Hand-over after the visit to a wafer-coating plant

The customer runs magnetron coaters and needs a bolt-on aluminium-silicon sputtering target: the consumable disc that argon ions wear away to coat wafers. The film should carry about 1% silicon, so that it doesn't dissolve silicon from shallow junctions, with other metals below 100 ppm. They use 400 a year, called off in lots of 20 to 50, and hope to pay no more than €120 each.

The cathode stays as it is:
- A flat, water-cooled copper plate at 35 °C carries the negative supply. Its 0.5 mm graphite foil passes about 3 kW/m²K if pressed at 0.5 MPa or more.
- Four M8 screws come from behind through 9 mm holes, equally spaced on an 85 mm circle. They reach 12 to 14 mm beyond the foil and pull 1.5 kN each, on springs.
- The earthed shield has a 106 mm bore and a 75 mm opening. The gap to the target's side wall must stay between 1.5 and 3 mm, wherever the screws let the target sit. The shield's height is adjustable, for a target up to 25 mm thick.

Wear forms a ring inside a 65 mm circle. They want to run it 15 mm deep and still have 4 mm of metal behind it. Power is 1,200 W, and the target must stay below 150 °C. The chamber reaches 1e-7 mbar after a 120 °C bake. Nothing may stand above the sputtered face.

Operators load it overhead with one gloved hand, so keep it under 0.55 kg.

We have sheet-metal work, grinding, milling, brazing, turning, sawing and wet finishing in house. Outside suppliers cover forgings, castings, pressed powders, metal stock, plating and vacuum bonding.

# The design

**What the cathode and the wear ask for**

1. **Thickness has a floor and a ceiling.** A 15 mm trough with 4 mm behind it needs 19 mm of metal. The shield allows 25 mm.

2. **The load cases are clamping, heat and vacuum.** The screws pull 4 × 1.5 = 6 kN. The disc weighs only about 5 N, so the clamped joint holds it in any attitude. All 1,200 W is taken as heat that must leave through the back. Every hole must pump out freely.

**One piece or a bonded pair**

3. **The disc is one solid piece.** The usual alternative is a copper backing plate with a sputtering layer bonded to it. Even the thinnest pair that meets the wear target, 15 mm of aluminium on 4 mm of copper, weighs 81 × 1.5 × 2.7 + 81 × 0.4 × 8.96 = 618 g on an 81 cm² disc. That is over the 0.55 kg limit. It also adds a bond that heat must cross. Solid aluminium has to carry the thread, the heat and the current by itself; points 7 and 12 leave the first two open.

4. **The metal is wrought high-purity aluminium with 1% silicon and other metals below 100 ppm.** A cast blank can hold pores that release gas and start arcs, so the stock is wrought. A stock grade such as 1050 would suit the €120 aim better, but it has at most 0.25% silicon and is only 99.5% aluminium, so it misses the film composition and must not coat wafers with shallow junctions. A lot of 20 needs only about 12 kg of metal, a small order for a special melt, so the metal is bought as one melt for the year, about 20 × 12 = 240 kg. Its price has to be quoted and may break the €120 aim. It may also soften further than 1050 when heated, which leaves the thread margin in point 7 open.

**Fitting inside the shield**

5. **Diameter is 101.6 mm.** An M8 screw in a 9 mm hole lets the disc shift 0.5 mm sideways. The nominal gap to the shield is (106 − 101.6) / 2 = 2.2 mm, so it ranges from 1.7 to 2.7 mm. A 100 mm disc could open the gap to 3.5 mm, and a 103 mm disc could close it to 1.0 mm. Both break the customer's limits. Heating by 100 K adds about 0.12 mm to the radius, which still leaves more than 1.5 mm.

6. **Thickness is 22.5 mm.** This leaves 7.5 mm behind a 15 mm trough. Going to 25 mm would add metal cost, put more aluminium between the magnets and the plasma, and use up all the shield's height. Each hole then divides into three lengths: 16 mm of thread, 4.5 mm of plain vent and a 2 mm relief.

**Holding soft metal without trapping gas**

7. **The M8 threads are cut directly in the disc, 16 mm deep from the back.** The longest screw enters 14 mm and has 2 mm to spare. Its tip stays 8.5 mm below the sputtered face.
   - The shortest screw enters 12 mm, of which the countersink takes 0.5 mm.
   - Allowing for thread tolerance, the shear area is about π × 8 × 11.5 × 0.64 = 185 mm².
   - The shear stress is 1,500 / 185 = 8.1 MPa.
   - Metal yields in shear at about 0.58 of its tensile yield. Once heat has softened the disc fully, it therefore needs a yield of 8.1 / 0.58 = 14 MPa just to hold, and 28 MPa for a margin of 2. Softened 1050 has about 28 MPa, but pure aluminium has only about 10 MPa. The softened yield of the metal with 1% silicon has to be measured on a heated sample before the margin can be worked out. The springs keep pulling while the disc is hot, so creep at up to 150 °C has to be measured too.
   - Steel inserts would add a foreign metal and crevices, so the threads are cut plain.

8. **The holes go right through.** A blind thread would trap gas ahead of the screw tip. The 6.8 mm tap drill therefore runs on to the face and vents the thread. At the face it opens into a 7.5 mm relief, 2 mm deep, with a 90° chamfer 8.6 mm across. The relief is not a seat for a screw head.

9. **The hole mouths stay under the shield.** Their inner edges lie 42.5 − 4.3 = 38.2 mm from the axis, or 37.7 mm with the disc fully offset. The shield's opening has a 37.5 mm radius. That leaves 0.2 mm of cover, so the shield must be centred on the cathode.

10. **The metal outside the threads is 4.3 mm thick**, from 50.8 − 42.5 − 4.0. It narrows to 3.4 mm at the back face, where the countersink and the rim chamfer both cut in.

**Getting 1,200 W out through the back**

11. **The back is plain, bare and flat within 0.02 mm.** With the rim chamfer and hole mouths taken off, 77 cm² bears on the foil. The average pressure is 6,000 / 7,730 = 0.78 MPa. The threads have 9 mm countersinks, so a raised first thread can't hold the disc off the plate. Anodising would insulate the back, so it is ruled out.

12. **Face temperature depends on how far the heat spreads.**
    - Spread over the whole disc, the drop is about 17 K in the metal, at a cautious 200 W/mK, and 52 K in the joint. The face reaches 35 + 17 + 52 = 104 °C.
    - If no heat spreads beyond the 65 mm circle that holds the wear, the drops are about 41 K and 121 K, and the face there reaches 197 °C.
    - The average face temperature within that circle should lie between these, provided the whole back presses on the foil. The ring under the plasma runs hotter than the average.

**Making 400 a year**

13. **Sawing and turning suit lots of 20 to 50.** A forging or casting die would serve only 400 discs a year, and a plain cylinder gains little from one.
    - Saw slugs 24.5 mm long from 105 mm round stock. This leaves 1 mm to turn off each face.
    - Turn the back and half the rim in one chucking, so that they are square to each other. Turn the disc round in soft jaws for the sputtered face and the rest of the rim. The plain rim gives the jaws their grip. Both rim edges get 0.4 mm chamfers.
    - Drill, relieve and chamfer all four holes from the face in one set-up. A 6.8 mm drill goes 22.5 mm deep, 3.3 diameters, so a standard drill will do.
    - Turn the disc back up, then countersink and tap. The tools follow the drilled holes.
    - Etch the sputtered face lightly to an even matte. Wash, rinse and dry the disc for vacuum. Through holes let the liquids drain.
    - Use clean carbide tools and no abrasive on the sputtered face, because embedded grit would end up in the film.

**Bought parts**

Only the metal stock is bought. It is a special melt, so the supplier must confirm that it comes as wrought 105 mm round stock, and certify its silicon and other metals. Screws, springs and foil belong to the cathode.

**Fitting the disc at the coater**

1. Isolate the supply, let the disc cool, stop the water, vent the chamber, and remove the shield and the spent disc.
2. Clean the copper plate and lay fresh foil on the new disc's back.
3. Offer up the disc, back first, holding it by the rim with gloves.
4. Tighten the four screws crosswise in stages to about 2.4 N m (0.2 × 1,500 N × 0.008 m).
5. Refit and centre the shield, set its height, and check that it is insulated from the disc.
6. Start the water, pump down, and burn in behind the shutter.

**Check against the customer's needs**

- Film with 1% silicon, other metals below 100 ppm: **met** by the metal specified. The melt's certificate must show both.
- €120 each: **not costed**. The single piece and standard tools serve this aim, but the metal with 1% silicon has still to be quoted and may break it.
- 400 a year in lots of 20 to 50: **met** by the process, which needs no dies.
- Screw interface: **met for fit**. Four M8 threads on 85 mm take the full 12 to 14 mm reach. Their shear margin is **still to be worked out**, from the metal's softened yield and its creep. Below 14 MPa the threads would yield. If they would yield or creep loose, the disc needs deeper threads and the customer must be asked for longer screws.
- Side gap of 1.5 to 3 mm: **met**, 1.7 to 2.7 mm cold and above 1.5 mm hot.
- Thickness up to 25 mm: **met**, 22.5 mm.
- At least 4 mm behind a 15 mm trough: **met**, 7.5 mm.
- Foil pressure of at least 0.5 MPa: **to be tested**. The average is 0.78 MPa, but the centre lies farthest from the screws and may get less.
- Below 150 °C at 1,200 W: **to be tested**. The no-spreading case exceeds the limit, and a back at the edge of its flatness tolerance may bear on less of the foil. Before release, the peak temperature has to be worked out for a new and a worn disc, with the heat entering at the wear ring and the foil pressure found there. If it reaches 150 °C, the customer must be asked for a lower power.
- 1e-7 mbar after a 120 °C bake: **to be tested**. The threads are vented.
- Nothing above the sputtered face: **met**.
- Under 0.55 kg: **met**. 178 cm³ × 2.70 g/cm³ = 0.48 kg.

Two further costs come with this layout. About 45% of the disc's area lies under the shield and never coats a wafer, so that metal goes back for remelting. The disc also fits only this bolt-on cathode, not guns that clamp a thin target.

design.py (build123d, millimetres) builds the pieces and their assembly, and ends with product, the parts list, where each made piece names the folder of its shop programs. Its other words: order: each copy with the way it comes from, and how far; part_of: the larger machine; yearly: how many are made in a year; spec: the ratings, loads, sizes and flows of such a product.

FILE: design.py
from build123d import *


MATERIAL = "aluminium AlSi1, wrought"  # 1% silicon, other metals below 100 ppm

# Disc: made for its own bolt-on cathode, not for guns that clamp a 3.18 or 6.35 mm target
TARGET_D = 101.6
THICKNESS = 22.5
RIM_CHAMFER = 0.4
BACK_FLATNESS = 0.02  # beds on the cooling plate through the cathode's graphite foil

# Mounting holes: the cathode's screws come from behind, so no steel stands on the sputter face
HOLE_COUNT = 4
BOLT_CIRCLE = 85
FIRST_HOLE_ANGLE = 45
THREAD_D = 8  # ISO 261 M8, tapped from the back
THREAD_DEPTH = 16  # the screws enter 12 to 14
BACK_MOUTH_D = 9  # keeps the first thread off the cooling plate
HOLE_D = 6.8  # the tap drill runs right through and vents the thread
COUNTERBORE_D = 7.5  # a relief at the vent's mouth, not a seat for a screw head
COUNTERBORE_DEPTH = 2
MOUTH_ANGLE = 90
FACE_MOUTH_D = 8.6


def make_target():
    """One-piece target: the cooled back on z = 0, the sputter face on top."""
    with BuildPart() as target:
        # Disc; its back is plain and flat to pass heat and current
        with BuildSketch():
            Circle(TARGET_D / 2)
        extrude(amount=THICKNESS)
        chamfer(target.edges().filter_by(GeomType.CIRCLE), RIM_CHAMFER)

        # Stepped, chamfered holes in the sputter face
        with Locations(Plane.XY.offset(THICKNESS)):
            with PolarLocations(BOLT_CIRCLE / 2, HOLE_COUNT, FIRST_HOLE_ANGLE):
                CounterBoreHole(HOLE_D / 2, COUNTERBORE_D / 2, COUNTERBORE_DEPTH)
                CounterSinkHole(HOLE_D / 2, FACE_MOUTH_D / 2, counter_sink_angle=MOUTH_ANGLE)

        # Countersunk threads in the back
        with Locations(Plane.XY.rotated((180, 0, 0))):
            with PolarLocations(BOLT_CIRCLE / 2, HOLE_COUNT, -FIRST_HOLE_ANGLE):
                CounterSinkHole(THREAD_D / 2, BACK_MOUTH_D / 2, THREAD_DEPTH, MOUTH_ANGLE)
    return target.part


if __name__ == "__main__":
    assembly = Compound(children=[
        Location((0, 0, 0)) * make_target(),  # Target-1
    ])

product = {
    "name": "Aluminium-silicon sputtering target",
    "yearly": 400,
    "part_of": "magnetron sputtering cathode",
    "pieces": {"Target": {"folder": "target", "material": MATERIAL, "finish": "matte aluminium"}},
    "order": [{"put": ["Target-1"]}],
    "spec": {
        "size": [TARGET_D, TARGET_D, THICKNESS],
        "grams": 480,
        # The cathode's screws pull 1.5 kN each, on disc springs behind its cooling plate
        "mates": [["Target-1", f"PCD {BOLT_CIRCLE}"], ["Target-1", f"M{THREAD_D}"]],
        "vacuum": ["Target-1"],
        "mbar": 1e-7,
        "bake_c": 120,
        "meets": ["Ar plasma"],
        "range_c": [20, 150],
        "watts": 1200,
    },
}
